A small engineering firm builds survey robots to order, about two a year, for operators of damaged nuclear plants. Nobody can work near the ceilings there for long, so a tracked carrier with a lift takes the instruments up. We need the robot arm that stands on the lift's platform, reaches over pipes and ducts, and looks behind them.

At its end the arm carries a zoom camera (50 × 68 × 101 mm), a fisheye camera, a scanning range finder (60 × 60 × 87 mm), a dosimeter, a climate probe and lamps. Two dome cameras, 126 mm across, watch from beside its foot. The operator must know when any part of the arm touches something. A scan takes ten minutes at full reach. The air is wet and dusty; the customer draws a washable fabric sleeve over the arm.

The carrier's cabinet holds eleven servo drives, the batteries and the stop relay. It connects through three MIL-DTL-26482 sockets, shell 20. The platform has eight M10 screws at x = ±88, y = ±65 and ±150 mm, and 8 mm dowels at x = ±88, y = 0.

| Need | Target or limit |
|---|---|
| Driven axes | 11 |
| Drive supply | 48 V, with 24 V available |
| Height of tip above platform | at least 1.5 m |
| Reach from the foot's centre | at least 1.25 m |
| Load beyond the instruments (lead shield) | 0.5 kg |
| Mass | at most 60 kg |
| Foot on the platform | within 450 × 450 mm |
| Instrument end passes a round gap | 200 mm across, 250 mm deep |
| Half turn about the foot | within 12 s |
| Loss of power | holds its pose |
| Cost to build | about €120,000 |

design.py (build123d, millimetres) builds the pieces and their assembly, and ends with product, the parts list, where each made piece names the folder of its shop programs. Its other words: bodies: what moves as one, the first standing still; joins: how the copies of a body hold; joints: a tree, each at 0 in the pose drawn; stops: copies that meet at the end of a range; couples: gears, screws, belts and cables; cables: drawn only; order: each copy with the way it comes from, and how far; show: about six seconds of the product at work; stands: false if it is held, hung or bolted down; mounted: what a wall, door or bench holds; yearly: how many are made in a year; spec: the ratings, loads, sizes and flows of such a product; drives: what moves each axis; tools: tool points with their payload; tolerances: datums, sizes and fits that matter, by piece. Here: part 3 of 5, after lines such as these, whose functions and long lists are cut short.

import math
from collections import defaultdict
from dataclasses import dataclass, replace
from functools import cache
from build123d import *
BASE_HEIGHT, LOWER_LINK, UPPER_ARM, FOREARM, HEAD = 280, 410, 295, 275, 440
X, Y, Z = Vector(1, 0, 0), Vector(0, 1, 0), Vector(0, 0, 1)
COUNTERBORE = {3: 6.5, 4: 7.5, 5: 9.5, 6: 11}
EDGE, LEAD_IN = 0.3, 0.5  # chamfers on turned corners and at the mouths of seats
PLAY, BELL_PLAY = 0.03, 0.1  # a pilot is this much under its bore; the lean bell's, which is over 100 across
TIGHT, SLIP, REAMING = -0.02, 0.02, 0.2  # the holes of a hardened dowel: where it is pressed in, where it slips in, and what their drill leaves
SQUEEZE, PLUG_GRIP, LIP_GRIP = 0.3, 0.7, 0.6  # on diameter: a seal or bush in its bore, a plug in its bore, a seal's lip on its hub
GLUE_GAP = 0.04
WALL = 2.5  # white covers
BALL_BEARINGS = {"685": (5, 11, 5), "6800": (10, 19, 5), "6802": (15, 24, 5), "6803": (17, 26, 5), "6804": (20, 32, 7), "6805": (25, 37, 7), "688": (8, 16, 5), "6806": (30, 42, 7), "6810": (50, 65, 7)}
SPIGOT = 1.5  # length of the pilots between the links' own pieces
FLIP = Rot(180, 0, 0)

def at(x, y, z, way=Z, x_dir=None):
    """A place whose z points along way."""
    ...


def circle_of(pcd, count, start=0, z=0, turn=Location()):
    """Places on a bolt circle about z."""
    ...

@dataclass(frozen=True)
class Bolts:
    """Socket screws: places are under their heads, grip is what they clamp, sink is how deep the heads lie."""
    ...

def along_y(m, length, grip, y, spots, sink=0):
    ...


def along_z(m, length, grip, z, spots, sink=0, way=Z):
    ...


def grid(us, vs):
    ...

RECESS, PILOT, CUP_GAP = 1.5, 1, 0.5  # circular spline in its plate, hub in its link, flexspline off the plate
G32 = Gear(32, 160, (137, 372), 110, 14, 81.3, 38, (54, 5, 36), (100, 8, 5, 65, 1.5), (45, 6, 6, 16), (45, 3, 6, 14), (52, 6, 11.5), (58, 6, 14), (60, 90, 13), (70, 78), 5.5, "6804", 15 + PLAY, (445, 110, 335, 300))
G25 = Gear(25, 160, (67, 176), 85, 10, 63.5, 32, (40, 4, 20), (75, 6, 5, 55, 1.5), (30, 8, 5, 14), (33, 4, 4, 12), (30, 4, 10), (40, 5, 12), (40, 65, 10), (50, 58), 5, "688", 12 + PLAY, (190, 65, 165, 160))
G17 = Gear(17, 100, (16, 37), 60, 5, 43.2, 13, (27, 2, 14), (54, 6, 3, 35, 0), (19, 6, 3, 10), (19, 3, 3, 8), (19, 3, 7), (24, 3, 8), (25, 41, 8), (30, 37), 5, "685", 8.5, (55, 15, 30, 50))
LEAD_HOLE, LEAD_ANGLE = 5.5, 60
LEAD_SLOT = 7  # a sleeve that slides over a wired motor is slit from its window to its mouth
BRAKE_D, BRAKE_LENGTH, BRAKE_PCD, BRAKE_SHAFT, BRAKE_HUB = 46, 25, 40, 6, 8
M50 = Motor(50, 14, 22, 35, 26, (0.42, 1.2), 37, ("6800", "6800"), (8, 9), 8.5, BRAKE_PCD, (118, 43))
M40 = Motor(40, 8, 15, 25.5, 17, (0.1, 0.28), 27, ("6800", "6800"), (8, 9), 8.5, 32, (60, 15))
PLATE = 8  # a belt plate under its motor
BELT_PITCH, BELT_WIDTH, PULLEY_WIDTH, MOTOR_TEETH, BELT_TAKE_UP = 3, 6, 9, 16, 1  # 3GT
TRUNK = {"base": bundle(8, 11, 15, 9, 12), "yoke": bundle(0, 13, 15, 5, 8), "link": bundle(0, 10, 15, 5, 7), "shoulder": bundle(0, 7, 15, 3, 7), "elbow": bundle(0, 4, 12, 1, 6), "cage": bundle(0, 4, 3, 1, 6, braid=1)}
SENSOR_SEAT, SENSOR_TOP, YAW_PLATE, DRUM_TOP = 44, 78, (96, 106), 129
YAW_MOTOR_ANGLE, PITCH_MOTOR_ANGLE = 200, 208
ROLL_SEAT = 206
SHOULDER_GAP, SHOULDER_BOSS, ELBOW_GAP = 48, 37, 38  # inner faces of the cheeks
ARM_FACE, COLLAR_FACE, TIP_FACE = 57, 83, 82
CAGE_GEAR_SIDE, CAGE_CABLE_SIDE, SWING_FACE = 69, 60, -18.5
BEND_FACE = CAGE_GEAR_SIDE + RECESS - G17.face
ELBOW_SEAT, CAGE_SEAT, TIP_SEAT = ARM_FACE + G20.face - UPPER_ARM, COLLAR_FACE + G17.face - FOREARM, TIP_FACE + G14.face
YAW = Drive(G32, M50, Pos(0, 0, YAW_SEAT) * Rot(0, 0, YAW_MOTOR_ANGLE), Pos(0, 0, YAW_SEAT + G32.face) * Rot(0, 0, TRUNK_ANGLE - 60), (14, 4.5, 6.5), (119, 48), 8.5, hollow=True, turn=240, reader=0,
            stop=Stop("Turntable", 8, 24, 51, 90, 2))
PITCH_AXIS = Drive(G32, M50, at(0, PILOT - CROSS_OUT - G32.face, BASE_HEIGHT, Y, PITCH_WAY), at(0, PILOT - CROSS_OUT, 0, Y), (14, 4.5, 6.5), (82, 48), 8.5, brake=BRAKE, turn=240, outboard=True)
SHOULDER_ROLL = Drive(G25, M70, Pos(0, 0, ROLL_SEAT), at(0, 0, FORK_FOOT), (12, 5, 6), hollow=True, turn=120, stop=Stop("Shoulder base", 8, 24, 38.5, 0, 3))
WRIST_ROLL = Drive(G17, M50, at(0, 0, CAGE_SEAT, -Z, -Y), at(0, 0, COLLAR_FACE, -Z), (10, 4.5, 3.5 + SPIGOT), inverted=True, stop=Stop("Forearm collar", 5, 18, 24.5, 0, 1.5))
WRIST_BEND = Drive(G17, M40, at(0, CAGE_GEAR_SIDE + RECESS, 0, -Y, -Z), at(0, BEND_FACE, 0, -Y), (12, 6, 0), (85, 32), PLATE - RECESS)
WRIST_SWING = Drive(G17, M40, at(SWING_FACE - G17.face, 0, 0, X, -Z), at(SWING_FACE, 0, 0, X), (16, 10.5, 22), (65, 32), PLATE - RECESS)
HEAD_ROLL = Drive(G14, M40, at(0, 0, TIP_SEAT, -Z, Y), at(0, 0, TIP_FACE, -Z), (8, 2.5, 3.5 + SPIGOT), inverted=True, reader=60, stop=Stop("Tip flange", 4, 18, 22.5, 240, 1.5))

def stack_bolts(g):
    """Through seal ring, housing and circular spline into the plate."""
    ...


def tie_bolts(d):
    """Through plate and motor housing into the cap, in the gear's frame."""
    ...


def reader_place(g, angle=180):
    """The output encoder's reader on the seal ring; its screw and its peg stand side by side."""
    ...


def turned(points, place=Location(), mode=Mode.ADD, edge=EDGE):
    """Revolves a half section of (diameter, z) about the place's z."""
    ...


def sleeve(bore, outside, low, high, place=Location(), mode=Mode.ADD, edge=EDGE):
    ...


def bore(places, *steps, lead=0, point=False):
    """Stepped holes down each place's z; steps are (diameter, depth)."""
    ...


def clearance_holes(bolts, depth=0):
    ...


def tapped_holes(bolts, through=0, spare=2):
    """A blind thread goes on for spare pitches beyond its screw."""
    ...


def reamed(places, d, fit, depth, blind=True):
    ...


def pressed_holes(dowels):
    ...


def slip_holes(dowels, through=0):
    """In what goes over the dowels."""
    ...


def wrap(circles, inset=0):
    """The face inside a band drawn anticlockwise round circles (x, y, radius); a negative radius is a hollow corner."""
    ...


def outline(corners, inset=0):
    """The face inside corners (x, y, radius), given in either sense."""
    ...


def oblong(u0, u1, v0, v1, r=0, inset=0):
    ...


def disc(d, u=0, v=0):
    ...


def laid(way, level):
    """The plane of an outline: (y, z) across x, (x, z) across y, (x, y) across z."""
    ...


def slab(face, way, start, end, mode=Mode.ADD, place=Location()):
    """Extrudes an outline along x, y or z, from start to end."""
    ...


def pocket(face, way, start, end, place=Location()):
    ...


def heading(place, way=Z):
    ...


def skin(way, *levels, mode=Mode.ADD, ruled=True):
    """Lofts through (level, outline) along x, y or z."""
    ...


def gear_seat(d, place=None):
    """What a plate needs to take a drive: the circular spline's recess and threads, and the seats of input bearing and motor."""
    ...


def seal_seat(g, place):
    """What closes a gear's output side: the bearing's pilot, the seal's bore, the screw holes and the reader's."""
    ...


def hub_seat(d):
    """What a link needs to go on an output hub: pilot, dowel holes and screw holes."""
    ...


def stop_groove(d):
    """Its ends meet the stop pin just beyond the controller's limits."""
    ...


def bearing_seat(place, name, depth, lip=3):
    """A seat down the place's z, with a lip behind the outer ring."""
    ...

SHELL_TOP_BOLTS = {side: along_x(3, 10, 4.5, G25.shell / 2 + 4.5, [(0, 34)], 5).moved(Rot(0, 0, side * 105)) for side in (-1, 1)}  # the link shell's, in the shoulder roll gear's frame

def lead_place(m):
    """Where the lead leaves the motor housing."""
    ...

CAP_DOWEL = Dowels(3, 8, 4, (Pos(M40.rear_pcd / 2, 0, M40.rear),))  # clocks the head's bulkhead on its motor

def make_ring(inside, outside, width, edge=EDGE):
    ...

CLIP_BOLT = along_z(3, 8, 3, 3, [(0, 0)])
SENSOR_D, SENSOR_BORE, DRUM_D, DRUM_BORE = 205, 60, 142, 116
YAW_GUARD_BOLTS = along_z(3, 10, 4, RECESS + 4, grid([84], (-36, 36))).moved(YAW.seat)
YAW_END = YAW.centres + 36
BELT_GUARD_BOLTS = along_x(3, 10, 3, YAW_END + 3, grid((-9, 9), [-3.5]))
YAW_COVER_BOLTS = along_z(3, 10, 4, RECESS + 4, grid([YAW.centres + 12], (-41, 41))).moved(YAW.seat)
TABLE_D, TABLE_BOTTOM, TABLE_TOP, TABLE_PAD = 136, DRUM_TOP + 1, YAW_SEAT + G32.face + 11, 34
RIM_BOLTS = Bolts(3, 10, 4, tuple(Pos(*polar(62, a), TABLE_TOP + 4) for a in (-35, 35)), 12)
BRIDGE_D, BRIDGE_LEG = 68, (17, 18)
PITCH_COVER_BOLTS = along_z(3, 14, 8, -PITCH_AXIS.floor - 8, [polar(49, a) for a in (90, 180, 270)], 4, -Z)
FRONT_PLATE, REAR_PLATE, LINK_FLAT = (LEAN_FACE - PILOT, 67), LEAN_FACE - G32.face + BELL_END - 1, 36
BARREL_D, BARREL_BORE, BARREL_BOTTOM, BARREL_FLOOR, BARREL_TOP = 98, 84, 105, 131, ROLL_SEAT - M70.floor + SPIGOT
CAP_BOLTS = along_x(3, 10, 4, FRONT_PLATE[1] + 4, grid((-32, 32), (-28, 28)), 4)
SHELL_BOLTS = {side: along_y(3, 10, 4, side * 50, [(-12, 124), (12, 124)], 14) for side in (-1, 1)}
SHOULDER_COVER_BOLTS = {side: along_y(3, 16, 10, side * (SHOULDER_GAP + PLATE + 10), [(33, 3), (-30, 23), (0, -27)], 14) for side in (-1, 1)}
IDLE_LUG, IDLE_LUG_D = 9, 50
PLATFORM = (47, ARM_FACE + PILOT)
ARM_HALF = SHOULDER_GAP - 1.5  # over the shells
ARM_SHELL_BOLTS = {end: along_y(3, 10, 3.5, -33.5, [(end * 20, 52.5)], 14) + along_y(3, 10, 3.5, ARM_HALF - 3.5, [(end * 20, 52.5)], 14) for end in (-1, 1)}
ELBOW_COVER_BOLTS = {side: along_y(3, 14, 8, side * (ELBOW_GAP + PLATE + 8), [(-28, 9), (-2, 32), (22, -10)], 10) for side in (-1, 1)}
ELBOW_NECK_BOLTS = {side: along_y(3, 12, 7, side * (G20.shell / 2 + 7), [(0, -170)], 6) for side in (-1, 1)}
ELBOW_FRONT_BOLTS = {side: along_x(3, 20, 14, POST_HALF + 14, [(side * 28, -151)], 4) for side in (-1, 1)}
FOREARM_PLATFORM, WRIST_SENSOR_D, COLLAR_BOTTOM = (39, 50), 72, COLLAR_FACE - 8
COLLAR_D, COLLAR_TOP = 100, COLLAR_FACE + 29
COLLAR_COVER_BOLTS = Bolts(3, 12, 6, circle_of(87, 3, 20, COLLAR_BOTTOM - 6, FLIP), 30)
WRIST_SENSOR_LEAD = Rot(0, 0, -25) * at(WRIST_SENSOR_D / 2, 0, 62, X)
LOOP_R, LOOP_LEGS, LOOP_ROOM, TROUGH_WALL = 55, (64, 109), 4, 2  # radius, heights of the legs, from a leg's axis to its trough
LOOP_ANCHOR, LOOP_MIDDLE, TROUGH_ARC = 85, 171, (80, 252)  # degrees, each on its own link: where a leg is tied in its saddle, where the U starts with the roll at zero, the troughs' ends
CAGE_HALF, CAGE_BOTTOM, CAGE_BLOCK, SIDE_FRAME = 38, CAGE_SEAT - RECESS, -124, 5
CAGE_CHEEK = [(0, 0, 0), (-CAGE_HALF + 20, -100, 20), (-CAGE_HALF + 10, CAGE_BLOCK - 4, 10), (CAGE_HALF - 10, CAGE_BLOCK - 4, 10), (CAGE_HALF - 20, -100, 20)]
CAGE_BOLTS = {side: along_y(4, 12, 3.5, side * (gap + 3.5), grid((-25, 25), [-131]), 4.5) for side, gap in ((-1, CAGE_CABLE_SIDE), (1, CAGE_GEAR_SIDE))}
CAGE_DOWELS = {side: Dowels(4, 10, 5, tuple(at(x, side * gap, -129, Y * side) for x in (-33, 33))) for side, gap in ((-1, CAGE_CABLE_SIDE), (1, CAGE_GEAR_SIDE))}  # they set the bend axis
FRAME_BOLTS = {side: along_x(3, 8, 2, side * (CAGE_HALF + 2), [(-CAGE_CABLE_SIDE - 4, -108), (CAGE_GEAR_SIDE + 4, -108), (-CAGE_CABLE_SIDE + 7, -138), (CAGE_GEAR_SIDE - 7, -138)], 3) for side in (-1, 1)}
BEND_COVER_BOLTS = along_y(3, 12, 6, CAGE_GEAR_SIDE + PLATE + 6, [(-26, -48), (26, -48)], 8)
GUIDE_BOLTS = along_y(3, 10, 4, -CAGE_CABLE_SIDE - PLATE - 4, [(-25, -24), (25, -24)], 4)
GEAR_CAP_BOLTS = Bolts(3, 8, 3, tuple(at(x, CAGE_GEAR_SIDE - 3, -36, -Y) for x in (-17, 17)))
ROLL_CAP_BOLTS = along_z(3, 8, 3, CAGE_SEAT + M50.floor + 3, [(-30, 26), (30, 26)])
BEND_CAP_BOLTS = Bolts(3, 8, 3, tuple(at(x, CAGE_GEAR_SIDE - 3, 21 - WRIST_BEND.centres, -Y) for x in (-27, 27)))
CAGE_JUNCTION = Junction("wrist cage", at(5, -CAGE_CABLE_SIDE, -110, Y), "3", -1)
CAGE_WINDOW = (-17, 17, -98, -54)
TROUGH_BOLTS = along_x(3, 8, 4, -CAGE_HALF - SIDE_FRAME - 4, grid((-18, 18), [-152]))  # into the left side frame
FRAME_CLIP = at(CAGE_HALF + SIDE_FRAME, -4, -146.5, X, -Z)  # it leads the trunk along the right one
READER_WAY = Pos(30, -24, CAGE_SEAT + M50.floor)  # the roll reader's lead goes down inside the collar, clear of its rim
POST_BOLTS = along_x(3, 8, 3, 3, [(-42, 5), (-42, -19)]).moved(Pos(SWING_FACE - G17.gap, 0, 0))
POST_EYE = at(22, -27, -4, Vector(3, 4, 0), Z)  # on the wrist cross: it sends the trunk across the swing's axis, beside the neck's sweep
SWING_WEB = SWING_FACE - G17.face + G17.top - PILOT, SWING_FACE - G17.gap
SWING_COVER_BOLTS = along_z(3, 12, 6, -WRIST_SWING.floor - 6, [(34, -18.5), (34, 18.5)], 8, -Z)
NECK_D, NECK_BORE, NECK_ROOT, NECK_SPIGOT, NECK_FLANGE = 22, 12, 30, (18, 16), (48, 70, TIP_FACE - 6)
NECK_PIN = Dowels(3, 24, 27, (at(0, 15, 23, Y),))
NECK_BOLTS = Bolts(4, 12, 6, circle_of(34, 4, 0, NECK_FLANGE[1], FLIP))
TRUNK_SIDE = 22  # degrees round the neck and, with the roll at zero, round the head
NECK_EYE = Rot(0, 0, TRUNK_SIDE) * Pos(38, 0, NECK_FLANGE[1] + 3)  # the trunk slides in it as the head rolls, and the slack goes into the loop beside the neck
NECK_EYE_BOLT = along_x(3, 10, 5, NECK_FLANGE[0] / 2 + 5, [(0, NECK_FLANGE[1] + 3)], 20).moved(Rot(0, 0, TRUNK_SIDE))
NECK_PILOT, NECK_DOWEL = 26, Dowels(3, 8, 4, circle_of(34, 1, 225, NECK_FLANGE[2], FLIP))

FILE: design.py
def make_cage_base():
    with BuildPart() as base:
        slab(outline([(-CAGE_CABLE_SIDE, CAGE_BOTTOM, 22), (CAGE_GEAR_SIDE, CAGE_BOTTOM, 22), (CAGE_GEAR_SIDE, CAGE_BLOCK, 0), (-CAGE_CABLE_SIDE, CAGE_BLOCK, 0)]), X, -CAGE_HALF, CAGE_HALF)
        pocket(oblong(-CAGE_HALF, CAGE_HALF, 15 - CAGE_CABLE_SIDE, CAGE_GEAR_SIDE - 15), Z, CAGE_SEAT + M50.floor, CAGE_BLOCK)
        pocket(oblong(-20, 20, -CAGE_CABLE_SIDE, 0), Z, CAGE_SEAT + M50.floor, CAGE_BLOCK)  # the cables' way to the junction
        gear_seat(WRIST_ROLL)
        tapped_holes(ROLL_CAP_BOLTS, through=M50.floor + RECESS)
        bore([READER_WAY], (5.5, M50.floor + RECESS))
        for side in (-1, 1):
            tapped_holes(CAGE_BOLTS[side])
            pressed_holes(CAGE_DOWELS[side])
            tapped_holes(replace(FRAME_BOLTS[side], places=FRAME_BOLTS[side].places[2:]))
    return base.part


def make_cage_drive_cheek():
    with BuildPart() as cheek:
        slab(wrap([(0, 0, G17.shell / 2 + 2), *CAGE_CHEEK[1:]]), Y, CAGE_GEAR_SIDE, CAGE_GEAR_SIDE + PLATE)
        gear_seat(WRIST_BEND)
        clearance_holes(CAGE_BOLTS[1])
        slip_holes(CAGE_DOWELS[1], PLATE)
        tapped_holes(BEND_COVER_BOLTS, through=PLATE)
        tapped_holes(GEAR_CAP_BOLTS + BEND_CAP_BOLTS, through=PLATE)
        for side in (-1, 1):
            tapped_holes(replace(FRAME_BOLTS[side], places=FRAME_BOLTS[side].places[1:2]))
    return cheek.part


def make_cage_cable_cheek():
    inner, outer = -CAGE_CABLE_SIDE, -CAGE_CABLE_SIDE - PLATE
    with BuildPart() as cheek:
        slab(wrap([(0, 0, 30), *CAGE_CHEEK[1:]]), Y, outer, inner)
        pocket(outline([(-28, -102, 5), (28, -102, 5), (24, -32, 5), (-24, -32, 5)]), Y, outer, outer + 4)
        pocket(oblong(*CAGE_WINDOW, 16), Y, outer, inner)
        bore([at(0, inner, 0, Y)], (BALL_BEARINGS["6806"][0], PLATE), lead=LEAD_IN)
        clearance_holes(CAGE_BOLTS[-1])
        slip_holes(CAGE_DOWELS[-1], PLATE)
        tapped_holes(GUIDE_BOLTS, through=PLATE)
        tapped_holes(CAGE_JUNCTION.bolts, through=PLATE)
        for side in (-1, 1):
            tapped_holes(replace(FRAME_BOLTS[side], places=FRAME_BOLTS[side].places[:1]))
    return cheek.part


def make_side_frame(side):
    """Braces both cheeks against the cage's base; the left one has a horn that keeps the sleeve off the cables."""
    near, far = -CAGE_CABLE_SIDE - PLATE, CAGE_GEAR_SIDE + PLATE
    horn = [(near, -112, 3.2), (near - 13, -118, 0.5), (near - 12, -121, 0.5), (near, -120, 2)] if side < 0 else []
    with BuildPart() as frame:
        slab(outline([(near, -96, 2), *horn, (near, CAGE_BOTTOM, 34), (far, CAGE_BOTTOM, 34), (far, -96, 2), (far - PLATE, -96, 2), (far - PLATE - 3, -143, 32), (near + PLATE + 3, -143, 32), (near + PLATE, -96, 2)]),
             X, side * CAGE_HALF, side * (CAGE_HALF + SIDE_FRAME))
        clearance_holes(FRAME_BOLTS[side])
        tapped_holes(TROUGH_BOLTS if side < 0 else CLIP_BOLT.moved(FRAME_CLIP), through=SIDE_FRAME)
    return frame.part


def make_wrist_cross():
    near, far = -CAGE_CABLE_SIDE + 1, BEND_FACE + PILOT
    with BuildPart() as cross:
        slab(wrap([(0, 0, G17.shell / 2), (far, -15, 0), (far, 15, 0)]), X, *SWING_WEB)
        slab(wrap([(0, 0, G17.shell / 2), (near, 20, 0), (near, -20, 0)]), X, *SWING_WEB)
        slab(wrap([(0, 0, 16.5), (SWING_WEB[1], 15, 0), (SWING_WEB[1], -15, 0)]), Y, far - 7, far)
        slab(wrap([(0, 0, IDLE_LUG_D / 2 - 2), (SWING_WEB[1], 20, 0), (SWING_WEB[1], -20, 0)]), Y, near, near + IDLE_LUG)
        seal_seat(G17, WRIST_SWING.seat)
        hub_seat(WRIST_BEND)
        bearing_seat(at(0, near, 0, -Y), "6806", IDLE_LUG)
        tapped_holes(POST_BOLTS, through=SWING_WEB[1] - SWING_WEB[0])
    return cross.part


def make_swing_plate():
    d = WRIST_SWING
    with BuildPart() as plate:
        slab(wrap([(0, 0, G17.shell / 2), (d.centres, 0, M40.shell / 2 + 1.5)]), Z, -d.floor, RECESS)
        gear_seat(d, Location())
        tapped_holes(SWING_COVER_BOLTS, through=PLATE)
    return plate.part


def make_neck_root():
    with BuildPart() as root:
        slab(wrap([(0, 0, 16.5), (12, NECK_ROOT, 0), (-12, NECK_ROOT, 0)]), X, SWING_FACE - PILOT, 12)
        hub_seat(WRIST_SWING)
        bore([Pos(0, 0, NECK_ROOT)], (NECK_SPIGOT[0], NECK_ROOT - NECK_SPIGOT[1] + 0.5), lead=LEAD_IN)
        reamed(NECK_PIN.places, NECK_PIN.d, TIGHT, 30, False)
    return root.part


def make_neck():
    (spigot, start), (flange, back, front) = NECK_SPIGOT, NECK_FLANGE
    with BuildPart() as neck:
        turned([(NECK_BORE, start), (spigot - PLAY, start), (spigot - PLAY, NECK_ROOT), (NECK_D, NECK_ROOT), (NECK_D, back - 2), (NECK_D + 4, back), (flange, back), (flange, front), (NECK_BORE, front)], edge=LEAD_IN)
        reamed(NECK_PIN.places, NECK_PIN.d, TIGHT, 30, False)
        bore([Pos(0, 0, front)], (NECK_PILOT, SPIGOT + 0.5), lead=EDGE)
        clearance_holes(NECK_BOLTS)
        slip_holes(NECK_DOWEL, front - back)
        tapped_holes(NECK_EYE_BOLT)
    return neck.part


def make_tip_flange():
    flange, _, back = NECK_FLANGE
    with BuildPart() as tip:
        turned([(5.5, back - SPIGOT), (NECK_PILOT - PLAY, back - SPIGOT), (NECK_PILOT - PLAY, back), (flange, back), (flange, TIP_FACE + PILOT), (5.5, TIP_FACE + PILOT)], edge=LEAD_IN)
        hub_seat(HEAD_ROLL)
        stop_groove(HEAD_ROLL)
        pressed_holes(NECK_DOWEL)
        tapped_holes(NECK_BOLTS, through=TIP_FACE + PILOT - back)
    return tip.part


# ---------------------------------------------------------------- sensor head: x forward, z up
HEAD_AXES = Location(Plane((0, 0, 0), x_dir=Z, z_dir=-X))
SHEET, BEND_RADIUS, HEAD_HALF, HEAD_FLOOR, HEAD_WALL, HEAD_ROOF = 2, 2, 33, -50, 26, 36
MOTOR_END = TIP_SEAT + M40.floor - M40.rear
BULKHEAD, RIB, FRONT, CHANNEL = (149, MOTOR_END + 10), (297, 305), (423, 431), (MOTOR_END + 1.5, 431)
INSIDE, LENS_Z = HEAD_HALF - SHEET, -5
ROLL_MOTOR_IN_HEAD = HEAD_AXES.inverse() * HEAD_ROLL.seat * HEAD_ROLL.motor_place
BULKHEAD_BOLTS = Bolts(3, 10, 4.5, circle_of(M40.rear_pcd, 3, 60, M40.rear - 4.5, FLIP), 5.5).moved(ROLL_MOTOR_IN_HEAD)
FINDER_PLACE, SADDLE = Pos(211, 0, -14), (185, 237, 8)
wall_bolts = lambda x, left, right=(): along_y(3, 8, SHEET, -HEAD_HALF, grid([x], right or left)) + along_y(3, 8, SHEET, HEAD_HALF, grid([x], left))
WALL_X = (BULKHEAD[1] - 4, sum(RIB) / 2)
CHANNEL_BOLTS = {"bulkhead": wall_bolts(WALL_X[0], (-38, 20), (-28, 4)), "rib": wall_bolts(WALL_X[1], (-38, 26), (-28, 26)), "front": wall_bolts(sum(FRONT) / 2, (-34, 30)),
                 "saddle": wall_bolts(192, [-18]) + wall_bolts(230, [-18])}
LID_BOLTS = along_z(3, 8, SHEET, HEAD_ROOF + SHEET, grid((sum(RIB) / 2, sum(FRONT) / 2), (-16, 16)))
FINDER_BOLTS = along_z(3, 12, SADDLE[2], -SADDLE[2], grid((-12, 12), (-20, 20)), way=-Z)
ZOOM_PLACE = Pos(FRONT[0] - 0.5, 0, HEAD_FLOOR + SHEET)
ZOOM_BOLTS = along_z(3, 6, SHEET, -SHEET, grid((-75, -15), (-15, 15)), way=-Z)
FISHEYE_PLACE = at(368, -HEAD_HALF, -12, -Y)
FISHEYE_BOLTS = along_z(3, 8, 3, 3, grid((-48, 48), (-28, 28)))
DOSIMETER_PLACE = at(244, -HEAD_HALF, -16, -Y)
DOSIMETER_BOLTS = along_z(3, 8, 4, 4, grid((-39, 39), [-14]))
DOSIMETER_BOX = (178, 296, -50, 17, 28)  # x, x, z, z, depth
BOX_EAR = 4
BOX_BOLTS = [along_y(3, 12, BOX_EAR + SHEET, -HEAD_HALF - BOX_EAR, grid([x], (-41, 14))) for x in WALL_X]  # through its four ears and the wall, into bulkhead and rib
SLACK_BOX = (236, 294, -46, -4, 18)  # on the left side: x, x, z, z, depth
SLACK_BOLTS, SLACK_WINDOW = along_y(3, 8, 4, HEAD_HALF + 4, grid((247, 283), [-14]), SLACK_BOX[4] - 4), (255, 275, -23, -9)  # the spare length of the sensors' leads goes in through the side plate
PROBE_PLACE = Pos(405, 20, HEAD_ROOF + SHEET)
PROBE_BOLTS = along_z(3, 8, 3, 3, grid((-13, 13), [0]))
HEAD_LAMPS = [at(FRONT[1], 0, -42, X, Y), at(FRONT[1], -27.5, 3, X, Z), at(FRONT[1], 27.5, 3, X, Z)]
HEAD_LAMP_BOLTS = along_z(3, 10, 5, 5, grid((-20, 20), [0]), 4)
HEAD_LAMP_LEAD, LAMP_LEAD_HOLE = Pos(-27.5, 0, 0), 3.2
HEAD_BOARD_PLACE, HEAD_BOARD, STANDOFF = Pos(269, 0, HEAD_FLOOR + 8), (50, 56, 1.6), 8
HEAD_BOARD_BOLTS = along_z(3, 6, HEAD_BOARD[2], HEAD_BOARD[2], grid((-20, 20), (-23, 23)))
HEAD_PLUGS = {"trunk": (-18.5, 0), "motor": (-2.5, -21.5), "reader": (10.5, 23), "finder": (-3, 23), "dosimeter": (11, -23), "fisheye": (20.5, -12), "zoom": (20.5, 0), "probe": (20.5, 12),
              "right lamp": (12.5, -8), "lower lamp": (12.5, 0), "left lamp": (12.5, 8)}
TIP_COVER_BOLTS = {side: along_y(3, 8, 3, side * (INSIDE + 3), grid([153.5], (-9, 7)), 4) for side in (-1, 1)}
TIP_COVER, COLLAR_LOW = (86, 147, 166), -30  # back, step, front; the bulkhead's underside in the cover
HEAD_WAY = (-12, 21)  # wide enough for the trunk's plug


CLINCH_HOLE = 4.2  # for M3 self-clinching nuts and standoffs
WALL_NUTS, LID_NUTS, SIDE_NUTS = ([p * Pos(0, 0, -b.grip - SHEET) * FLIP for b in bolts for p in b.places]
                                  for bolts in ((FISHEYE_BOLTS.moved(FISHEYE_PLACE), DOSIMETER_BOLTS.moved(DOSIMETER_PLACE)), [PROBE_BOLTS.moved(PROBE_PLACE)], [SLACK_BOLTS]))


def head_section(top, bottom=HEAD_FLOOR + SHEET):
    return outline([(-INSIDE, bottom, 3), (INSIDE, bottom, 3), (INSIDE, top, 1), (-INSIDE, top, 1)])


def make_head_bulkhead():
    with BuildPart() as bulkhead:
        slab(head_section(34, COLLAR_LOW), X, BULKHEAD[0], MOTOR_END)
        slab(head_section(34), X, MOTOR_END, BULKHEAD[1])
        pocket(disc(M40.shell + 1), X, BULKHEAD[0], MOTOR_END - 2 * SPIGOT)
        pocket(disc(M40.shell), X, BULKHEAD[0], MOTOR_END)  # the motor's cap is its pilot
        pocket(oblong(*HEAD_WAY, HEAD_FLOOR - 5, -21, 4.5), X, *BULKHEAD)  # the cables' way in
        clearance_holes(BULKHEAD_BOLTS)
        pressed_holes(CAP_DOWEL.moved(ROLL_MOTOR_IN_HEAD))
        bore([ROLL_MOTOR_IN_HEAD * p for p in circle_of(M40.od + 6, 3, 0, M40.rear)], (4.5, 1.5))  # clear of the tie screws' tips
        for bolts in (CHANNEL_BOLTS["bulkhead"], BOX_BOLTS[0], *TIP_COVER_BOLTS.values()):
            tapped_holes(bolts)
    return bulkhead.part


def make_head_rib():
    with BuildPart() as rib:
        slab(head_section(HEAD_ROOF), X, *RIB)
        pocket(oblong(-21, 21, -42, 24, 6.5), X, *RIB)
        tapped_holes(CHANNEL_BOLTS["rib"])
        tapped_holes(BOX_BOLTS[1])
        tapped_holes(replace(LID_BOLTS, places=LID_BOLTS.places[:2]))
    return rib.part


def make_head_front():
    with BuildPart() as front:
        slab(head_section(HEAD_ROOF), X, *FRONT)
        bore([at(FRONT[1], 0, LENS_Z, X)], (45, FRONT[1] - FRONT[0]), lead=LEAD_IN)
        tapped_holes(CHANNEL_BOLTS["front"])
        tapped_holes(replace(LID_BOLTS, places=LID_BOLTS.places[2:]))
        for place in HEAD_LAMPS:
            tapped_holes(HEAD_LAMP_BOLTS.moved(place), through=FRONT[1] - FRONT[0])
            bore([place * HEAD_LAMP_LEAD], (LAMP_LEAD_HOLE, FRONT[1] - FRONT[0]))
    return front.part


def make_finder_saddle():
    start, end, thick = SADDLE
    with BuildPart() as saddle:
        slab(oblong(start, end, -INSIDE, INSIDE, 1), Z, FINDER_PLACE.position.Z - thick, FINDER_PLACE.position.Z)
        pocket(oblong(start + 6, end - 6, -13, 13, 6.5), Z, HEAD_FLOOR, 0)
        clearance_holes(FINDER_BOLTS.moved(FINDER_PLACE))
        tapped_holes(CHANNEL_BOLTS["saddle"])
    return saddle.part


CHANNEL_WINDOWS = [(-1, 258, -16, 16), (-1, 322, -12, 12)]  # side, x, z, diameter: for the leads of the dosimeter and the fisheye camera
HEAD_LIP = -28  # the left wall's top; the side plate above it comes off for the plugs


def make_head_channel():
    outer = BEND_RADIUS + SHEET
    with BuildPart() as channel:
        slab(outline([(-HEAD_HALF, HEAD_ROOF, 0), (-HEAD_HALF, HEAD_FLOOR, outer), (HEAD_HALF, HEAD_FLOOR, outer), (HEAD_HALF, HEAD_LIP, 0), (INSIDE, HEAD_LIP, 0),
                      (INSIDE, HEAD_FLOOR + SHEET, BEND_RADIUS), (-INSIDE, HEAD_FLOOR + SHEET, BEND_RADIUS), (-INSIDE, HEAD_ROOF, 0)]), X, *CHANNEL)
        pocket(oblong(0, RIB[0] - 1, HEAD_WALL, HEAD_ROOF), Y, -HEAD_HALF, HEAD_HALF)
        for bolts in (*CHANNEL_BOLTS.values(), *BOX_BOLTS, ZOOM_BOLTS.moved(ZOOM_PLACE)):
            clearance_holes(bolts)
        bore([*WALL_NUTS, *(Pos(p.position.X, p.position.Y, HEAD_FLOOR + SHEET) for p in HEAD_BOARD_BOLTS.moved(HEAD_BOARD_PLACE).places)], (CLINCH_HOLE, SHEET))
        for side, x, z, d in CHANNEL_WINDOWS:
            bore([at(x, side * HEAD_HALF, z, Y * side)], (d, SHEET))
    return channel.part


def make_head_side():
    start, end = CHANNEL
    with BuildPart() as side:
        slab(outline([(start, HEAD_LIP + 0.3, 1), (end, HEAD_LIP + 0.3, 1), (end, HEAD_ROOF, 1), (RIB[0] - 1, HEAD_ROOF, 1), (RIB[0] - 1, HEAD_WALL, 1), (start, HEAD_WALL, 1)]), Y, INSIDE, HEAD_HALF)
        for bolts in CHANNEL_BOLTS.values():
            clearance_holes(bolts)
        bore(SIDE_NUTS, (CLINCH_HOLE, SHEET))
        pocket(oblong(*SLACK_WINDOW, 5), Y, INSIDE, HEAD_HALF)
    return side.part


def make_head_lid():
    with BuildPart() as lid:
        slab(oblong(RIB[0] - 1, FRONT[1], -HEAD_HALF, HEAD_HALF, 2), Z, HEAD_ROOF, HEAD_ROOF + SHEET)
        clearance_holes(LID_BOLTS)
        bore(LID_NUTS, (CLINCH_HOLE, SHEET))
    return lid.part


def make_head_board():
    long, wide, thick = HEAD_BOARD
    with BuildPart() as board:
        slab(oblong(-long / 2, long / 2, -wide / 2, wide / 2), Z, 0, thick)
        bore(HEAD_BOARD_BOLTS.places, (3.2, thick))
        bore([Pos(*HEAD_PLUGS["trunk"]) * Pos(-1.7, side * 11.35, thick) for side in (-1, 1)], (3, thick))  # the pegs of the Micro-Fit socket
    return board.part


def make_standoff():
    with BuildPart() as standoff:
        sleeve(3, CLINCH_HOLE, 0, STANDOFF, edge=0)
    return standoff.part


def make_insert():
    with BuildPart() as insert:
        sleeve(3, INSERT[0], -INSERT[1], 0, edge=0)
    return insert.part


def make_clinch_nut():
    with BuildPart() as nut:
        turned([(3, -0.9), (CLINCH_HOLE, -0.9), (CLINCH_HOLE, 0), (6.3, 0), (6.3, 1.5), (3, 1.5)], edge=0)
    return nut.part


def make_range_finder():
    with BuildPart() as finder:
        slab(oblong(-30, 30, -30, 30, 5), Z, 0, 40)
        turned([(0, 40), (50, 40), (50, 55), (54, 55), (54, 64), (0, 64)], edge=0)
        skin(Z, (64, oblong(-27, 27, -27, 27, 15)), (83, oblong(-26, 26, -26, 26, 14)), (87, oblong(-22, 22, -22, 22, 10)))
        tapped_holes(FINDER_BOLTS)
    return finder.part


def make_zoom_camera():
    axis = at(0, 0, LENS_Z - ZOOM_PLACE.position.Z, X)
    with BuildPart() as camera:
        slab(oblong(-25, 25, 0, 68, 3), X, -90, 0)
        turned([(0, 0), (44, 0), (44, 11), (40, 11), (36, 7), (24, 7), (20, 8.5), (0, 9.5)], axis, edge=0)
        tapped_holes(ZOOM_BOLTS)
    return camera.part


def make_fisheye_plate():
    """The camera's board, with a lamp panel under a square pad on each side."""
    with BuildPart() as plate:
        slab(oblong(-53, 53, -33, 33, 3), Z, 0, FISHEYE_BOLTS.grip)
        slab(outline([(-30, 0, 0), (-30, 1.5, 0), (-33.5, 1.5, 0), (-33.5, 6, 0.5), (-39, 6, 0.5), (-39, 4.5, 0), (-35, 4.5, 0), (-35, 0, 0.5)]), X, -50, 50)  # its lower lip
        for side in (-1, 1):
            slab(oblong(side * 39, side * 52, -17, 17, 1), Z, FISHEYE_BOLTS.grip, 8)
            slab(oblong(side * 39, side * 52.5, 20, 32.5, 1), Z, FISHEYE_BOLTS.grip, 6)
            for y in (-14.5, 14.5):  # the heads of the panel's screws
                sleeve(0, 3, 7, 9, Pos(side * 45.5, y))
        bore([p * Pos(0, 0, 3) for p in FISHEYE_BOLTS.places if p.position.Y > 0], (COUNTERBORE[3], 3))
        clearance_holes(FISHEYE_BOLTS)
    return plate.part


def make_fisheye_lens():
    with BuildPart() as lens:
        with Locations((0, -4, FISHEYE_BOLTS.grip)):
            Sphere(20)
        split(bisect_by=Plane.XY.offset(FISHEYE_BOLTS.grip))
    return lens.part


def make_fisheye_window():
    low = FISHEYE_BOLTS.grip
    with BuildPart() as window:
        for inset, mode in ((0, Mode.ADD), (1.2, Mode.SUBTRACT)):
            skin(Z, (low, oblong(-33, 33, -32, 32, 16, inset)), (low + 12, oblong(-31, 31, -31, 29, 18, inset)), (low + 23 - inset, oblong(-19, 19, -23, 15, 16, inset)), mode=mode)
    return window.part


def make_dosimeter():
    """On two feet, with its infrared receiver behind a screen at one end."""
    with BuildPart() as meter:
        slab(oblong(-33, 33, -23, 23, 6), Z, 4, 22)
        slab(oblong(30, 40, 6, 18, 2), Z, 8, 22)
        for side in (-1, 1):
            slab(oblong(side * 28, side * 43, -18, -10, 2), Z, 0, DOSIMETER_BOLTS.grip)
        clearance_holes(DOSIMETER_BOLTS)
    return meter.part


def make_climate_probe():
    with BuildPart() as probe:
        slab(oblong(-17, 17, -4, 4, 3), Z, 0, PROBE_BOLTS.grip)
        slab(oblong(-9, 9, -8, 8, 2), Z, 0, 10)
        for x in (-5, 0, 5):
            pocket(oblong(x - 1, x + 1, -8, 8), Z, 7, 10)
        clearance_holes(PROBE_BOLTS)
    return probe.part


def make_lamp_lead_bush():
    return make_ring(2.2, LAMP_LEAD_HOLE + SQUEEZE, FRONT[1] - FRONT[0], 0)


def make_head_lamp():
    with BuildPart() as lamp:
        slab(oblong(-31, 31, -5.5, 5.5, 1), Z, 0, HEAD - FRONT[1])
        clearance_holes(HEAD_LAMP_BOLTS)
    return lamp.part


# ---------------------------------------------------------------- white covers
BOSS_D, SEAM = 10, 0.15


def soft_block(face, way, start, end, radius, ends=(0, -1), place=Location()):
    """An outline extruded, with the edges of one end or both rounded."""
    with BuildPart(mode=Mode.PRIVATE) as block:
        slab(face, way, start, end)
        groups = block.edges().group_by(Axis((0, 0, 0), way * (end - start)))
        fillet([edge for k in ends for edge in groups[k]], radius)
    return place * block.part


def lofted(way, *levels, ruled=True):
    return Solid.make_loft([laid(way, level) * face.outer_wire() for level, face in levels], ruled)


def barrel(points, place=Location()):
    with BuildPart(mode=Mode.PRIVATE) as body:
        turned(points, place, edge=0)
    return body.part

def shell(outside, inside, *bolts):
    """The outer bodies less the inner ones, with a boss for each screw from its seat up to the skin."""
    whole = outside[0].fuse(*outside[1:]) if outside[1:] else outside[0]
    add(whole)
    for room in inside:
        add(room, mode=Mode.SUBTRACT)
    for b in bolts:
        add([whole & p * Pos(0, 0, -b.grip) * Solid.make_cylinder(BOSS_D / 2, b.grip + b.sink) for p in b.places])
        clearance_holes(b)


def saddle(place, foot, d):
    """A cable snaps into it: the place's z runs along the cable, and its x away from the cover."""
    slab(oblong(-foot, d / 3, -d / 2 - 2, d / 2 + 2, 0.8), Z, -4, 4, place=place)
    pocket(disc(d + 0.1), Z, -4, 4, place)


def half(side):
    pocket(oblong(-200, 200, -300, 300), Y, side * SEAM, -side * 200)


YAW_COVER_TOP, YAW_TUNNEL = 180, 127


def make_yaw_motor_cover():
    c, low, turn = YAW.centres, YAW_PLATE[1], Rot(0, 0, YAW_MOTOR_ANGLE)
    tower = lambda inset, start: lofted(Z, (start, oblong(c - 36, c + 36, -36, 36, 14, inset)), (YAW_COVER_TOP - 6, oblong(c - 33, c + 36, -36, 36, 14, inset)),
                                        (YAW_COVER_TOP - 1.5 - inset / 2, oblong(c - 33, c + 36, -36, 36, 14, inset + 1.5)), (YAW_COVER_TOP - inset, oblong(c - 33, c + 36, -36, 36, 14, inset + 6)))
    with BuildPart() as cover:
        shell([turn * tower(0, low), soft_block(oblong(c + 6, c + 18, -45.5, 45.5, 4), Z, low, low + 4, 0.5, [-1], turn)], [turn * tower(WALL, low - 1)])
        pocket(oblong(-31.6, 31.6, low - 7, YAW_TUNNEL - WALL, 2), X, c - 37, c - 15, turn)  # open to the lead guard, so that it slips over the motor
        bore([YAW.seat * YAW.motor_place * Rot(0, 0, YAW.turn) * lead_place(M50) * Pos(0, 0, 18)], (12, 18))  # for the motor's lead
        clearance_holes(YAW_COVER_BOLTS)
    return cover.part


def make_yaw_lead_guard():
    """Bridges the gap between the drum and the motor's cover."""
    end, low, turn = YAW.centres - 36.3, YAW_PLATE[1], Rot(0, 0, YAW_MOTOR_ANGLE)
    with BuildPart() as guard:
        shell([soft_block(oblong(60, end, -31, 31, 1), Z, low, YAW_TUNNEL, 0.8, [-1], turn), soft_block(oblong(78, 90, -41, 41, 5), Z, low, low + 4, 0.5, [-1], turn)],
              [soft_block(oblong(50, end + 10, -31, 31, 4, WALL), Z, low - 1, YAW_TUNNEL - WALL, 1, [-1], turn)])
        pocket(disc(DRUM_D + 1), Z, low, YAW_TUNNEL)
        clearance_holes(YAW_GUARD_BOLTS)
    return guard.part


def make_yaw_belt_guard():
    """A trough under the yaw plate, in the gear's frame; it slides off outward."""
    top, low, end = -YAW.floor, -YAW.floor - PULLEY_WIDTH - 4, YAW_END + BELT_GUARD_BOLTS.grip
    plan = lambda w: oblong(50, end - w, w - 20, 20 - w, 1)
    with BuildPart() as guard:
        shell([soft_block(plan(0), Z, low, RECESS - 0.5, 0.8, [0])], [soft_block(plan(WALL), Z, low + WALL, top, 0.5, [0])])
        pocket(oblong(0, YAW_END, -30, 30), Z, top, RECESS)
        pocket(disc(DRUM_D + 1), Z, low, top)
        clearance_holes(BELT_GUARD_BOLTS)
    return guard.part


def make_turntable_rim():
    """The lip at the turntable's front and back."""
    with BuildPart() as rim:
        turned([(114, TABLE_TOP), (TABLE_D + 6, TABLE_TOP), (TABLE_D + 6, TABLE_TOP + 6), (TABLE_D + 3, TABLE_TOP + 8), (TABLE_D + 3, TABLE_TOP + 14), (TABLE_D - 8, TABLE_TOP + 14), (114, TABLE_TOP + 6)], edge=1)
        slab(oblong(TABLE_PAD, TABLE_D, -TABLE_D, TABLE_D), Z, TABLE_TOP, BASE_HEIGHT, Mode.INTERSECT)
        clearance_holes(RIM_BOLTS)
    return rim.part


PITCH_DRUM_D, PITCH_CAN_D, PITCH_SLEEVE = 126, 69, (75, 18)  # the sleeve at the can's root: diameter, length
PITCH_VENT = (140, 8, 3, 14)  # a slit in the drum: angle, middle, width, length
PITCH_WAIST = (38, 72)  # between these the belt plate's flanks stand in the cover's walls, which end blunt on both sides


def make_pitch_cover():
    """In the pitch gear's frame: the gear's drum, the belt's case and the motor's can."""
    d = PITCH_AXIS
    mouth, drum, case, can = G32.top - PILOT - 0.5, -d.floor - 8, d.motor_place.position.Z - 5, d.motor_place.position.Z + M50.rear - BRAKE_LENGTH - 7
    bodies = lambda w, past: [soft_block(disc(PITCH_DRUM_D - 2 * w), Z, drum + w, mouth + past, 9 - w, [0]),
                              soft_block(wrap([(0, 0, 36), (d.centres, 0, 39)], w), Z, case + w, 14 + past, 6 - w, [0]),
                              soft_block(disc(PITCH_SLEEVE[0] - 2 * w, d.centres), Z, case - PITCH_SLEEVE[1] + w, 0, 2.8 - w, [0]),
                              soft_block(disc(PITCH_CAN_D - 2 * w, d.centres), Z, can + w, 0, 7 - w, [0])]
    angle, middle, wide, long = PITCH_VENT
    with BuildPart() as cover:
        shell(bodies(0, 0), bodies(WALL, 1), PITCH_COVER_BOLTS)
        slab(wrap([(0, 0, G32.shell / 2), (d.centres, 0, BRIDGE_D / 2)], -0.5), Z, -d.floor, mouth, Mode.SUBTRACT)
        pocket(oblong(*PITCH_WAIST, -PITCH_DRUM_D, PITCH_DRUM_D), Z, -d.floor, mouth)
        pocket(oblong(-LEAD_SLOT / 2, LEAD_SLOT / 2, can + 8, mouth, 3), X, 20, 45, Pos(d.centres, 0) * Rot(0, 0, d.turn + LEAD_ANGLE))  # underneath, for the motor's and the brake's leads
        pocket(oblong(-wide / 2, wide / 2, middle - long / 2, middle + long / 2, 1), X, PITCH_DRUM_D / 2 - 2 * WALL, PITCH_DRUM_D, Rot(0, 0, angle))
    return cover.part


EYELET, EYELET_PLACE = (16, 13, 9), at(FRONT_PLATE[1] + 24, 0, 0, X)  # in the lean cap's middle: rim, shank, bore


def make_lean_cap():
    """On the lower link's front plate, over the lean hub; its prongs guide the sleeve."""
    low = FRONT_PLATE[1]
    with BuildPart() as cap:
        shell([soft_block(oblong(-41, 41, -38, 38, 7), X, low, low + 8, 2, [-1]), soft_block(disc(60), X, low + 1, low + 24, 4, [-1]),
               *(soft_block(oblong(y - 5, y + 5, 20, 54, 4), X, low + 9, low + 22, 1.5) for y in (-13, 13))],
              [soft_block(disc(60 - 2 * WALL), X, low - 1, low + 24 - WALL, 2, [-1])])
        bore([EYELET_PLACE], (EYELET[1], 6))
        clearance_holes(CAP_BOLTS)
    return cap.part


def make_cap_eyelet():
    rim, shank, hole = EYELET
    with BuildPart() as eyelet:
        turned([(hole, -4), (shank - 2 * GLUE_GAP, -4), (shank - 2 * GLUE_GAP, 0), (rim, 0), (rim, 0.8), (hole + 2, 0.8), (hole, -0.2)], edge=0)
    return eyelet.part


LINK_SHELL = [(106, 132), (112, 164), (112, 170), (105, 190), (105, 249)]  # diameter, z
LINK_BUMPS = [(-92, 31, 146, 200), (-72, 24, 190, 238)]  # x of the back, half width, z, z


def make_link_shell(side):
    (_, low), (_, high) = LINK_SHELL[0], LINK_SHELL[-1]
    tube = lambda w, past: barrel([(0, low - past), *((d - 2 * w, z - past * (z == low) + past * (z == high)) for d, z in LINK_SHELL), (0, high + past)])
    bumps = lambda w: [soft_block(oblong(-wide, wide, z0, z1, 7, w), X, back + w, -30, 6 - w, [0]) for back, wide, z0, z1 in LINK_BUMPS]
    with BuildPart() as link:
        shell([tube(0, 0), *bumps(0), soft_block(oblong(-20, 20, 117, 152, 5), Y, side * 46, side * 60, 3, [-1]), soft_block(oblong(-16, 16, 132.5, 152, 3), X, 45, 64, 2.5, [-1])],
              [tube(WALL, 1), *bumps(WALL), barrel([(0, 129), (BARREL_D + 1, 129), (BARREL_D + 1, 140), (0, 140)])], SHELL_TOP_BOLTS[side].moved(SHOULDER_ROLL.seat))
        clearance_holes(SHELL_BOLTS[side])
        pocket(oblong(-7.5, 7.5, -4.5, 4.5, 4.4), Z, 2.5, 6, SHOULDER_ROLL.seat * SHELL_TOP_BOLTS[side].places[0])  # the oval scallop round the top screw
        pocket(disc(BARREL_D), Z, low, ROLL_SEAT)
        half(side)
    return link.part


SHOULDER_HALF, SHOULDER_NECK = 78, -160
SHOULDER_RIM = [(-20, -157, 12), (24, -157, 12), (46, -122, 30), (46, -68, 30), (114, 14, 28), (42, 33, 6), (18, 62, 40), (-36, 48, 40), (-48, 28, 6), (-89, 28, 8), (-89, -95, 10)]
SEAM_BOLT = along_y(3, 8, 4, -4, [(49.5, -155)], 28)  # it draws the two halves together at the neck's front
SEAM_BOSS, INSERT = 8.6, (4, 4)  # the brass insert: hole, length
SHOULDER_FACETS = [((0, -92), (-0.1, -1), 18), ((41, 0), (1, 0), 20)]  # a point of the crease, the way that the facet falls, degrees


def faceted(side, rim, facets, levels, wall, ease=3.5):
    """A cheek with a flat crown, from which plane facets fall to an upright rim."""
    start, top = levels
    with BuildPart(mode=Mode.PRIVATE) as cheek:
        slab(outline(rim, wall), Y, side * (start - bool(wall)), side * (top - wall))
        for (x, z), (u, v), fall in facets:
            normal = Vector(u, 0, v).normalized() * math.sin(math.radians(fall)) + Y * side * math.cos(math.radians(fall))
            split(bisect_by=Plane(Vector(x, side * top, z) - normal * wall, z_dir=normal), keep=Keep.BOTTOM)
        upright = lambda: [edge for face in cheek.faces() if abs(face.normal_at().Y) < 0.01 for edge in face.edges()]
        if not wall:
            fillet(set(cheek.edges()) - set(upright()), 12)
            rims = upright()
            fillet([edge for edge in rims if rims.count(edge) == 1 and side * edge.center().Y > start + 1], ease)
    return cheek.part


def cheek_cover(side, rim, crown, levels, wall):
    """A dished cheek: upright rim, facets, then the flat crown with an eased edge."""
    start, knee, top = levels
    return lofted(Y, (side * (start - bool(wall)), wrap(rim, wall)), (side * (knee - wall / 2), wrap(rim, wall)), (side * (top - 1.2 - wall), wrap(crown, wall)), (side * (top - wall), wrap(crown, wall + 2.5)))


def make_shoulder_cover(side):
    neck = lambda w: lofted(Z, (SHOULDER_NECK - bool(w), oblong(-52.5, 52.5, -52.5, 52.5, 50, w)), (-141, oblong(-51, 51, -55.5, 55.5, 27, w)), (-108 + bool(w), oblong(-46, 44, -55, 55, 7, w)))
    cheek = lambda w: faceted(side, SHOULDER_RIM, SHOULDER_FACETS, (SHOULDER_GAP, SHOULDER_HALF), w)
    with BuildPart() as ribs:  # the neck's corners run on inside the cheek
        add(neck(0))
        pocket(oblong(-35, 35, -SHOULDER_HALF, SHOULDER_HALF), Z, SHOULDER_NECK, 0)
    with BuildPart() as cover:
        shell([cheek(0), neck(0)], [cheek(WALL) - ribs.part, neck(WALL)], SHOULDER_COVER_BOLTS[side])
        pocket(oblong(-SHOULDER_GAP - 0.2, SHOULDER_GAP + 0.2, -148, 100, 44), X, -120, 120)
        bore([at(27, side * SHOULDER_HALF, 31, Y * side)], (2.5, 2 * WALL))  # a vent hole
        half(side)
        seam = SEAM_BOLT.places[0] * Pos(0, 0, -SEAM_BOLT.grip)
        sleeve(0, SEAM_BOSS, 0, -side * (SEAM_BOLT.grip if side < 0 else 8), seam, edge=0)
        if side < 0:  # the head lies in a scallop that is open to the front
            head, r = SEAM_BOLT.places[0].position, COUNTERBORE[SEAM_BOLT.m] / 2
            add(neck(0) & seam * Solid.make_cylinder(SEAM_BOSS / 2, SEAM_BOLT.grip + SEAM_BOLT.sink))
            pocket(wrap([(head.X, head.Z, r), (head.X + 10, head.Z, r)]), Y, head.Y, head.Y - SEAM_BOLT.sink)
            clearance_holes(replace(SEAM_BOLT, sink=0))
        else:
            bore([seam], (INSERT[0], INSERT[1] + 2))
    return cover.part


ARM_TOP, ARM_DRUM, ARM_BOX = 118.5, 101, (86, 30, 80)  # the box: front, half width, bottom


def make_arm_shell(end):
    """The front (1) or the back (-1); each slides out between the shoulder's cheeks."""
    front, wide, low = ARM_BOX
    bodies = lambda w: [soft_block(disc(ARM_DRUM - 2 * w), Y, w - ARM_HALF, ARM_HALF - w, 4 - w),
                        lofted(Z, (12, oblong(-44, 49, -ARM_HALF, ARM_HALF, 8, w)), (60, oblong(-47, 54, -ARM_HALF, ARM_HALF, 14, w)), (100, oblong(-52, 54, -ARM_HALF, ARM_HALF, 24, w)), (ARM_TOP + bool(w), oblong(-44, 52, -ARM_HALF, ARM_HALF, 32, w))),
                        soft_block(oblong(-41, 41, -15, 44, 6, w), X, 20, 54.5 - w, 4 - w, [-1]), soft_block(oblong(-wide, wide, low, ARM_TOP - 1, 5, w), X, 30, front - w, 4 - w, [-1])]
    with BuildPart() as arm:
        shell(bodies(0), bodies(WALL), ARM_SHELL_BOLTS[end])
        pocket(disc(G25.shell + 3), Y, -30, -60)
        pocket(disc(IDLE_LUG_D + 2), Y, 30, 60)
        pocket(oblong(-26, 26, 0, PLATFORM[0] - 1.5), Y, ARM_HALF - 6, SHOULDER_GAP)
        for side in (-1, 1):  # the windows over the cables, which look outward
            pocket(oblong(-13, 13, -11, 11, 7), Z, -10, 12, Pos(52, side * 27, 60) * Rot(0, 0, side * 25) * at(0, 0, 0, X, -Z))
        pocket(oblong(-100, 100, -100, 200), X, end * SEAM, -end * 100)
    return arm.part


ELBOW_HALF = 62
# z, open end, back, front, nose over the trunk, half width, corner
ELBOW_NECK = [(-175.5, -1, -41, 41, 51, 42, 39), (-165, 0, -40.5, 40, 51, 50, 20), (-135, 0, -40, 42, 50, 53, 22), (-88, 1, -46, 44, 47, 51, 14)]
ELBOW_RIM = [(-24, -150, 8), (24, -150, 8), (30, -88, 12), (60, -46, -28), (-3, 2, 45), (-20, -58, 31)]
ELBOW_CROWN = [(-12, -124, 8), (20, -124, 8), (26, -82, 12), (54, -38, -28), (-8, 4, 39), (-18, -56, 30)]


def make_elbow_cover(side):
    neck = lambda w: lofted(Z, *((z + bool(w) * past, wrap([(back + r, r - wide, r), (front - r, r - wide, r), (nose - 14, 0, 14), (front - r, wide - r, r), (back + r, wide - r, r)], w)) for z, past, back, front, nose, wide, r in ELBOW_NECK))
    cheek = lambda w: cheek_cover(side, ELBOW_RIM, ELBOW_CROWN, (ELBOW_GAP + 6, 53.5, ELBOW_HALF), w)
    back = lambda w: soft_block(outline([(-46.5, -92, 3), (-20, -92, 3), (-20, -2, 3), (-48, -2, 3), (-51, -56, 40)]), Y, 0, side * 47, 0.5, [-1])
    pad = ELBOW_FRONT_BOLTS[side].places[0].position
    with BuildPart() as cover:
        shell([cheek(0), neck(0), back(0), soft_block(oblong(-8, 8, -175, -161, 3), Y, side * 39, side * 48.5, 1.5, [-1]), soft_block(oblong(pad.Y - 7, pad.Y + 7, pad.Z - 7, pad.Z + 7, 3), X, 36, 47, 1.5, [-1])],
              [cheek(WALL), neck(WALL)], ELBOW_COVER_BOLTS[side], ELBOW_FRONT_BOLTS[side])
        sleeve(0, BOSS_D - 1, -ELBOW_NECK_BOLTS[side].grip, 5, ELBOW_NECK_BOLTS[side].places[0], edge=0)
        clearance_holes(ELBOW_NECK_BOLTS[side])
        pocket(outline([(-44, -93, 0), (-10, -93, 0), (-10, 2, 0), (-45.5, 2, 0), (-48.5, -56, 37.5)]), Y, 0, side * (ELBOW_GAP + 7))
        pocket(oblong(-ELBOW_GAP - 6.2, ELBOW_GAP + 6.2, -99, 100, 22), X, 0, 120)
        half(side)
    return cover.part


FEED_SADDLE = Rot(0, 0, 30) * at(54, 0, 62, Vector(-1, 2, 3), Vector(3, 0, 1))  # from here to the loop the trunk lies in a notch, clear of the elbow cover's rim


def on_loop(angle, z, sense):
    """z runs along the cable, anticlockwise for 1."""
    return Rot(0, 0, angle) * at(LOOP_R, 0, z, Y * sense)


def loop_trough(leg, inner, opening):
    """Round one leg of the loop, with a lip outside; opening is the way along z that it opens to."""
    (start, end), lip = TROUGH_ARC, LOOP_R + LOOP_ROOM
    floor, back, edge = (leg + opening * z for z in (-LOOP_ROOM, -LOOP_ROOM - TROUGH_WALL, LOOP_ROOM + 0.5))
    section = outline([(inner, floor, 0), (lip, floor, 3), (lip, edge, 0.9), (lip + TROUGH_WALL, edge, 0.9), (lip + TROUGH_WALL, back, 3), (inner, back, 0)])
    revolve(Rot(0, 0, start) * (Plane.XZ * section), axis=Axis.Z, revolution_arc=end - start)
    saddle(on_loop(LOOP_ANCHOR, leg, 1) * Rot(0, 0, -90 * opening), LOOP_ROOM + 1, TRUNK["elbow"])


def make_collar_cover():
    """Round the wrist's force sensor, clear of its fixed side."""
    low = FOREARM_PLATFORM[1] + 2
    with BuildPart() as cover:
        turned([(WRIST_SENSOR_D + 3, low), (84, low), (92, low + 6), (94, COLLAR_BOTTOM), (94 - 2 * WALL, COLLAR_BOTTOM), (92 - 2 * WALL, low + 7), (82, low + WALL), (WRIST_SENSOR_D + 3, low + WALL)], edge=0)
        for p in COLLAR_COVER_BOLTS.places:
            sleeve(0, 11, -COLLAR_COVER_BOLTS.grip, 0, p, edge=1)
        loop_trough(LOOP_LEGS[0], 45, 1)
        saddle(FEED_SADDLE, 9.5, TRUNK["elbow"])
        pocket(oblong(-13, 13, LOOP_LEGS[0], COLLAR_TOP, 3), X, 40, 50, Rot(0, 0, 52))
        clearance_holes(COLLAR_COVER_BOLTS)
        bore([WRIST_SENSOR_LEAD * Pos(0, 0, 14)], (9, 12))
    return cover.part


def make_loop_trough():
    """The upper one, in the forearm's frame with the roll at zero; two ears hang it on the cage's left side frame."""
    bolts, roof = TROUGH_BOLTS.moved(Pos(0, 0, FOREARM)), LOOP_LEGS[1] + LOOP_ROOM + TROUGH_WALL
    with BuildPart() as trough:
        loop_trough(LOOP_LEGS[1], COLLAR_D / 2 - 1, -1)
        for ear in (p.position for p in bolts.places):
            slab(outline([(ear.Y - 7, roof, 0), (ear.Y + 7, roof, 0), (ear.Y + 4.5, ear.Z + 4.5, 4), (ear.Y - 4.5, ear.Z + 4.5, 4)]), X, ear.X, ear.X + bolts.grip)
            slab(oblong(ear.X - 4, ear.X + bolts.grip, ear.Y - 7, ear.Y + 7), Z, roof - 1, roof + 3)
        clearance_holes(bolts)
    return trough.part


def trunk_eye(place, hole, length):
    """A rounded ring about the place's z."""
    revolve(place * (Plane.XZ * oblong(hole / 2, hole / 2 + 4, -length / 2, length / 2, 1.8)), axis=Axis(place.position, heading(place)))


def make_neck_eye():
    """Its foot is hollowed to the flange's rim, so one screw holds it from turning."""
    hole, length, rim = TRUNK["cage"] + 2, 10, NECK_FLANGE[0]
    with BuildPart() as eye:
        slab(oblong(-18, -hole / 2 - 1, -6, 6), Z, -length / 2, length / 2, place=NECK_EYE)
        trunk_eye(NECK_EYE, hole, length)
        pocket(disc(rim), Z, NECK_ROOT, TIP_FACE)
        clearance_holes(NECK_EYE_BOLT, 2 * NECK_EYE_BOLT.grip)
    return eye.part


def make_trunk_post():
    """Stands on the wrist cross's web; the trunk is tied in its eye."""
    web, eye = SWING_WEB[1], POST_EYE.position
    with BuildPart() as post:
        slab(wrap([(p.position.Y, p.position.Z, 5) for p in POST_BOLTS.places]), X, web, web + POST_BOLTS.grip)
        slab(outline([(web, -47, 0), (web, -37, 0), (eye.X - 4, eye.Y + 4, 2), (eye.X + 4, eye.Y - 2, 2)]), Z, eye.Z - 11, eye.Z - 5)
        trunk_eye(POST_EYE, TRUNK["cage"] + 1, 8)
        clearance_holes(POST_BOLTS)
    return post.part


def belt_case(d, big, small, bolts):
    """A shallow lid over a wrist belt, in the gear's frame."""
    top, seat = -d.floor - PULLEY_WIDTH - 3.5, -d.floor
    edge = [(0, 0, big), (d.centres, 0, small)]
    shell([soft_block(wrap(edge), Z, top, seat, 4, [0])], [soft_block(wrap(edge, 2), Z, top + 2, seat + 1, 2, [0])], bolts)
    for p in tie_bolts(d).places:
        bore([p * Pos(0, 0, 4)], (9, 4))


def make_bend_cover():
    with BuildPart() as cover:
        belt_case(WRIST_BEND, 33, 33, BEND_COVER_BOLTS.moved(WRIST_BEND.seat.inverse()))
    return cover.part


def make_swing_cover():
    with BuildPart() as cover:
        belt_case(WRIST_SWING, G17.shell / 2, 15, SWING_COVER_BOLTS)
    return cover.part


def make_bend_gear_cap():
    """Hides the wrist bend's gear; in the cage's frame."""
    g, place = G17, WRIST_BEND.seat
    with BuildPart() as cap:
        turned([(g.shell + 0.6, RECESS), (g.shell + 4, RECESS), (g.shell + 4, g.ring_top + 1), (g.shell, g.ring_top + 3.3), (g.seal[0] + 9, g.ring_top + 3.3), (g.seal[0] + 9, g.ring_top + 0.3), (g.shell + 0.6, g.ring_top + 0.3)], place, edge=0)
        slab(oblong(-22, 22, -41, -28, 4), Y, CAGE_GEAR_SIDE - GEAR_CAP_BOLTS.grip, CAGE_GEAR_SIDE)
        bore([place * Pos(0, 0, g.ring_top)], (g.shell + 0.6, g.ring_top))
        bore([p * Pos(0, 0, 5) for p in stack_bolts(g).moved(place).places], (6.2, 6))
        pocket(oblong(-8, 22, -8, 8, 1), Z, -1, 5, place * reader_place(g))
        clearance_holes(GEAR_CAP_BOLTS)
    return cap.part


def make_roll_motor_cap():
    """Over the wrist roll's motor, inside the cage."""
    low = CAGE_SEAT + M50.floor
    with BuildPart() as cap:
        shell([soft_block(disc(M50.shell + 4), Z, low, low - M50.rear + 2, 2.5, [-1]), soft_block(oblong(-35, 35, 18, 31, 4.5), Z, low, low + 3, 0.5, [-1])],
              [soft_block(disc(M50.shell + 0.8), Z, low - 1, low - M50.rear + 0.4, 0.3, [-1])])
        pocket(oblong(-7, 7, -6, M50.length, 3), Z, -6, 6, WRIST_ROLL.seat * WRIST_ROLL.motor_place * lead_place(M50))
        clearance_holes(ROLL_CAP_BOLTS)
    return cap.part


def make_bend_motor_cap():
    """Over the wrist bend's motor, with room for the belt's take-up."""
    face, z, room = CAGE_GEAR_SIDE, -WRIST_BEND.centres, M40.shell + 2 * BELT_TAKE_UP + 0.4
    with BuildPart() as cap:
        shell([soft_block(disc(room + 3.2, 0, z), Y, face, face + M40.rear - 2, 2.5, [-1]), soft_block(oblong(-31.5, 31.5, z + 10, z + 25.5, 4.5), Y, face, face - BEND_CAP_BOLTS.grip, 0.5, [-1])],
              [soft_block(disc(room, 0, z), Y, face + 1, face + M40.rear - 0.4, 0.3, [-1])])
        pocket(oblong(-5, 5, -5, 30, 3), Z, -6, 6, WRIST_BEND.seat * WRIST_BEND.motor_place * lead_place(M40))
        clearance_holes(BEND_CAP_BOLTS)
    return cap.part


SWING_CAP_BOLTS = Bolts(3, 6, 1.5, circle_of(M40.rear_pcd, 3, 60, M40.rear - 1.5, FLIP), 3)


def make_swing_motor_cap():
    """In the motor's frame; it takes the threads that a brake would."""
    inside, outside, top = M40.shell + 0.6, M40.shell + 3.8, M40.rear - 4.5
    with BuildPart() as cap:
        turned([(0, M40.rear), (M40.od, M40.rear), (M40.od, M40.rear - 1), (inside, M40.rear - 1), (inside, -1), (outside, -1), (outside, top), (0, top)], edge=0)
        fillet(cap.edges().group_by(Axis.Z)[0], 3)
        pocket(oblong(-5, 5, -5, 30, 3), Z, -6, 6, lead_place(M40))
        clearance_holes(SWING_CAP_BOLTS)
    return cap.part


def make_cable_guide():
    """The horseshoe on the cage's cable cheek, inside which the cables turn down the bend axis."""
    face = -CAGE_CABLE_SIDE - PLATE
    with BuildPart() as guide:
        add(soft_block(wrap([(0, 0, 31), (-25, -25, 6), (25, -25, 6)]), Y, face, face - 8, 2, [-1]))
        pocket(wrap([(0, 0, 18), (-16, -40, 2), (16, -40, 2)]), Y, face, face - 8)
        clearance_holes(GUIDE_BOLTS)
    return guide.part


TIP_SADDLE = Rot(TRUNK_SIDE - 90, 0, 0) * at(138, 41, 0, X)  # far enough from the neck's eye for the trunk to wind a quarter turn either way


def make_tip_cover():
    """In the head's frame: a tube over the roll gear, and a collar on the bulkhead, under which the cables go in."""
    back, step, front = TIP_COVER
    collar = lambda w: oblong(-INSIDE - 4.5, INSIDE + 4.5, COLLAR_LOW - 4, 39, 9, w)
    with BuildPart() as cover:
        shell([soft_block(disc(64), X, back, step, 2, [0]), soft_block(collar(0), X, step - 3, front, 2.5, [0])],
              [soft_block(disc(59), X, back - 1, step + 1, 0.5, [0]), soft_block(oblong(-INSIDE, INSIDE, COLLAR_LOW - 0.3, 35, 2.5), X, step, front + 1, 0.3, [0])])
        pocket(oblong(*HEAD_WAY, HEAD_FLOOR, -21), X, step + 3, front)  # for the roll motor's lead
        pocket(collar(-1) - collar(0.5), X, 160, 160.6)  # the collar's seam
        for side in (-1, 1):
            clearance_holes(TIP_COVER_BOLTS[side])
            pocket(disc(8, back + 7, -34), Z, side * 4, side * 20)  # a scallop on each side of a rib
        bore([Rot(-40, 0, 0) * at(138, -32, 0, -Y)], (2, 3))
        saddle(TIP_SADDLE, 10.5, TRUNK["cage"])
    return cover.part
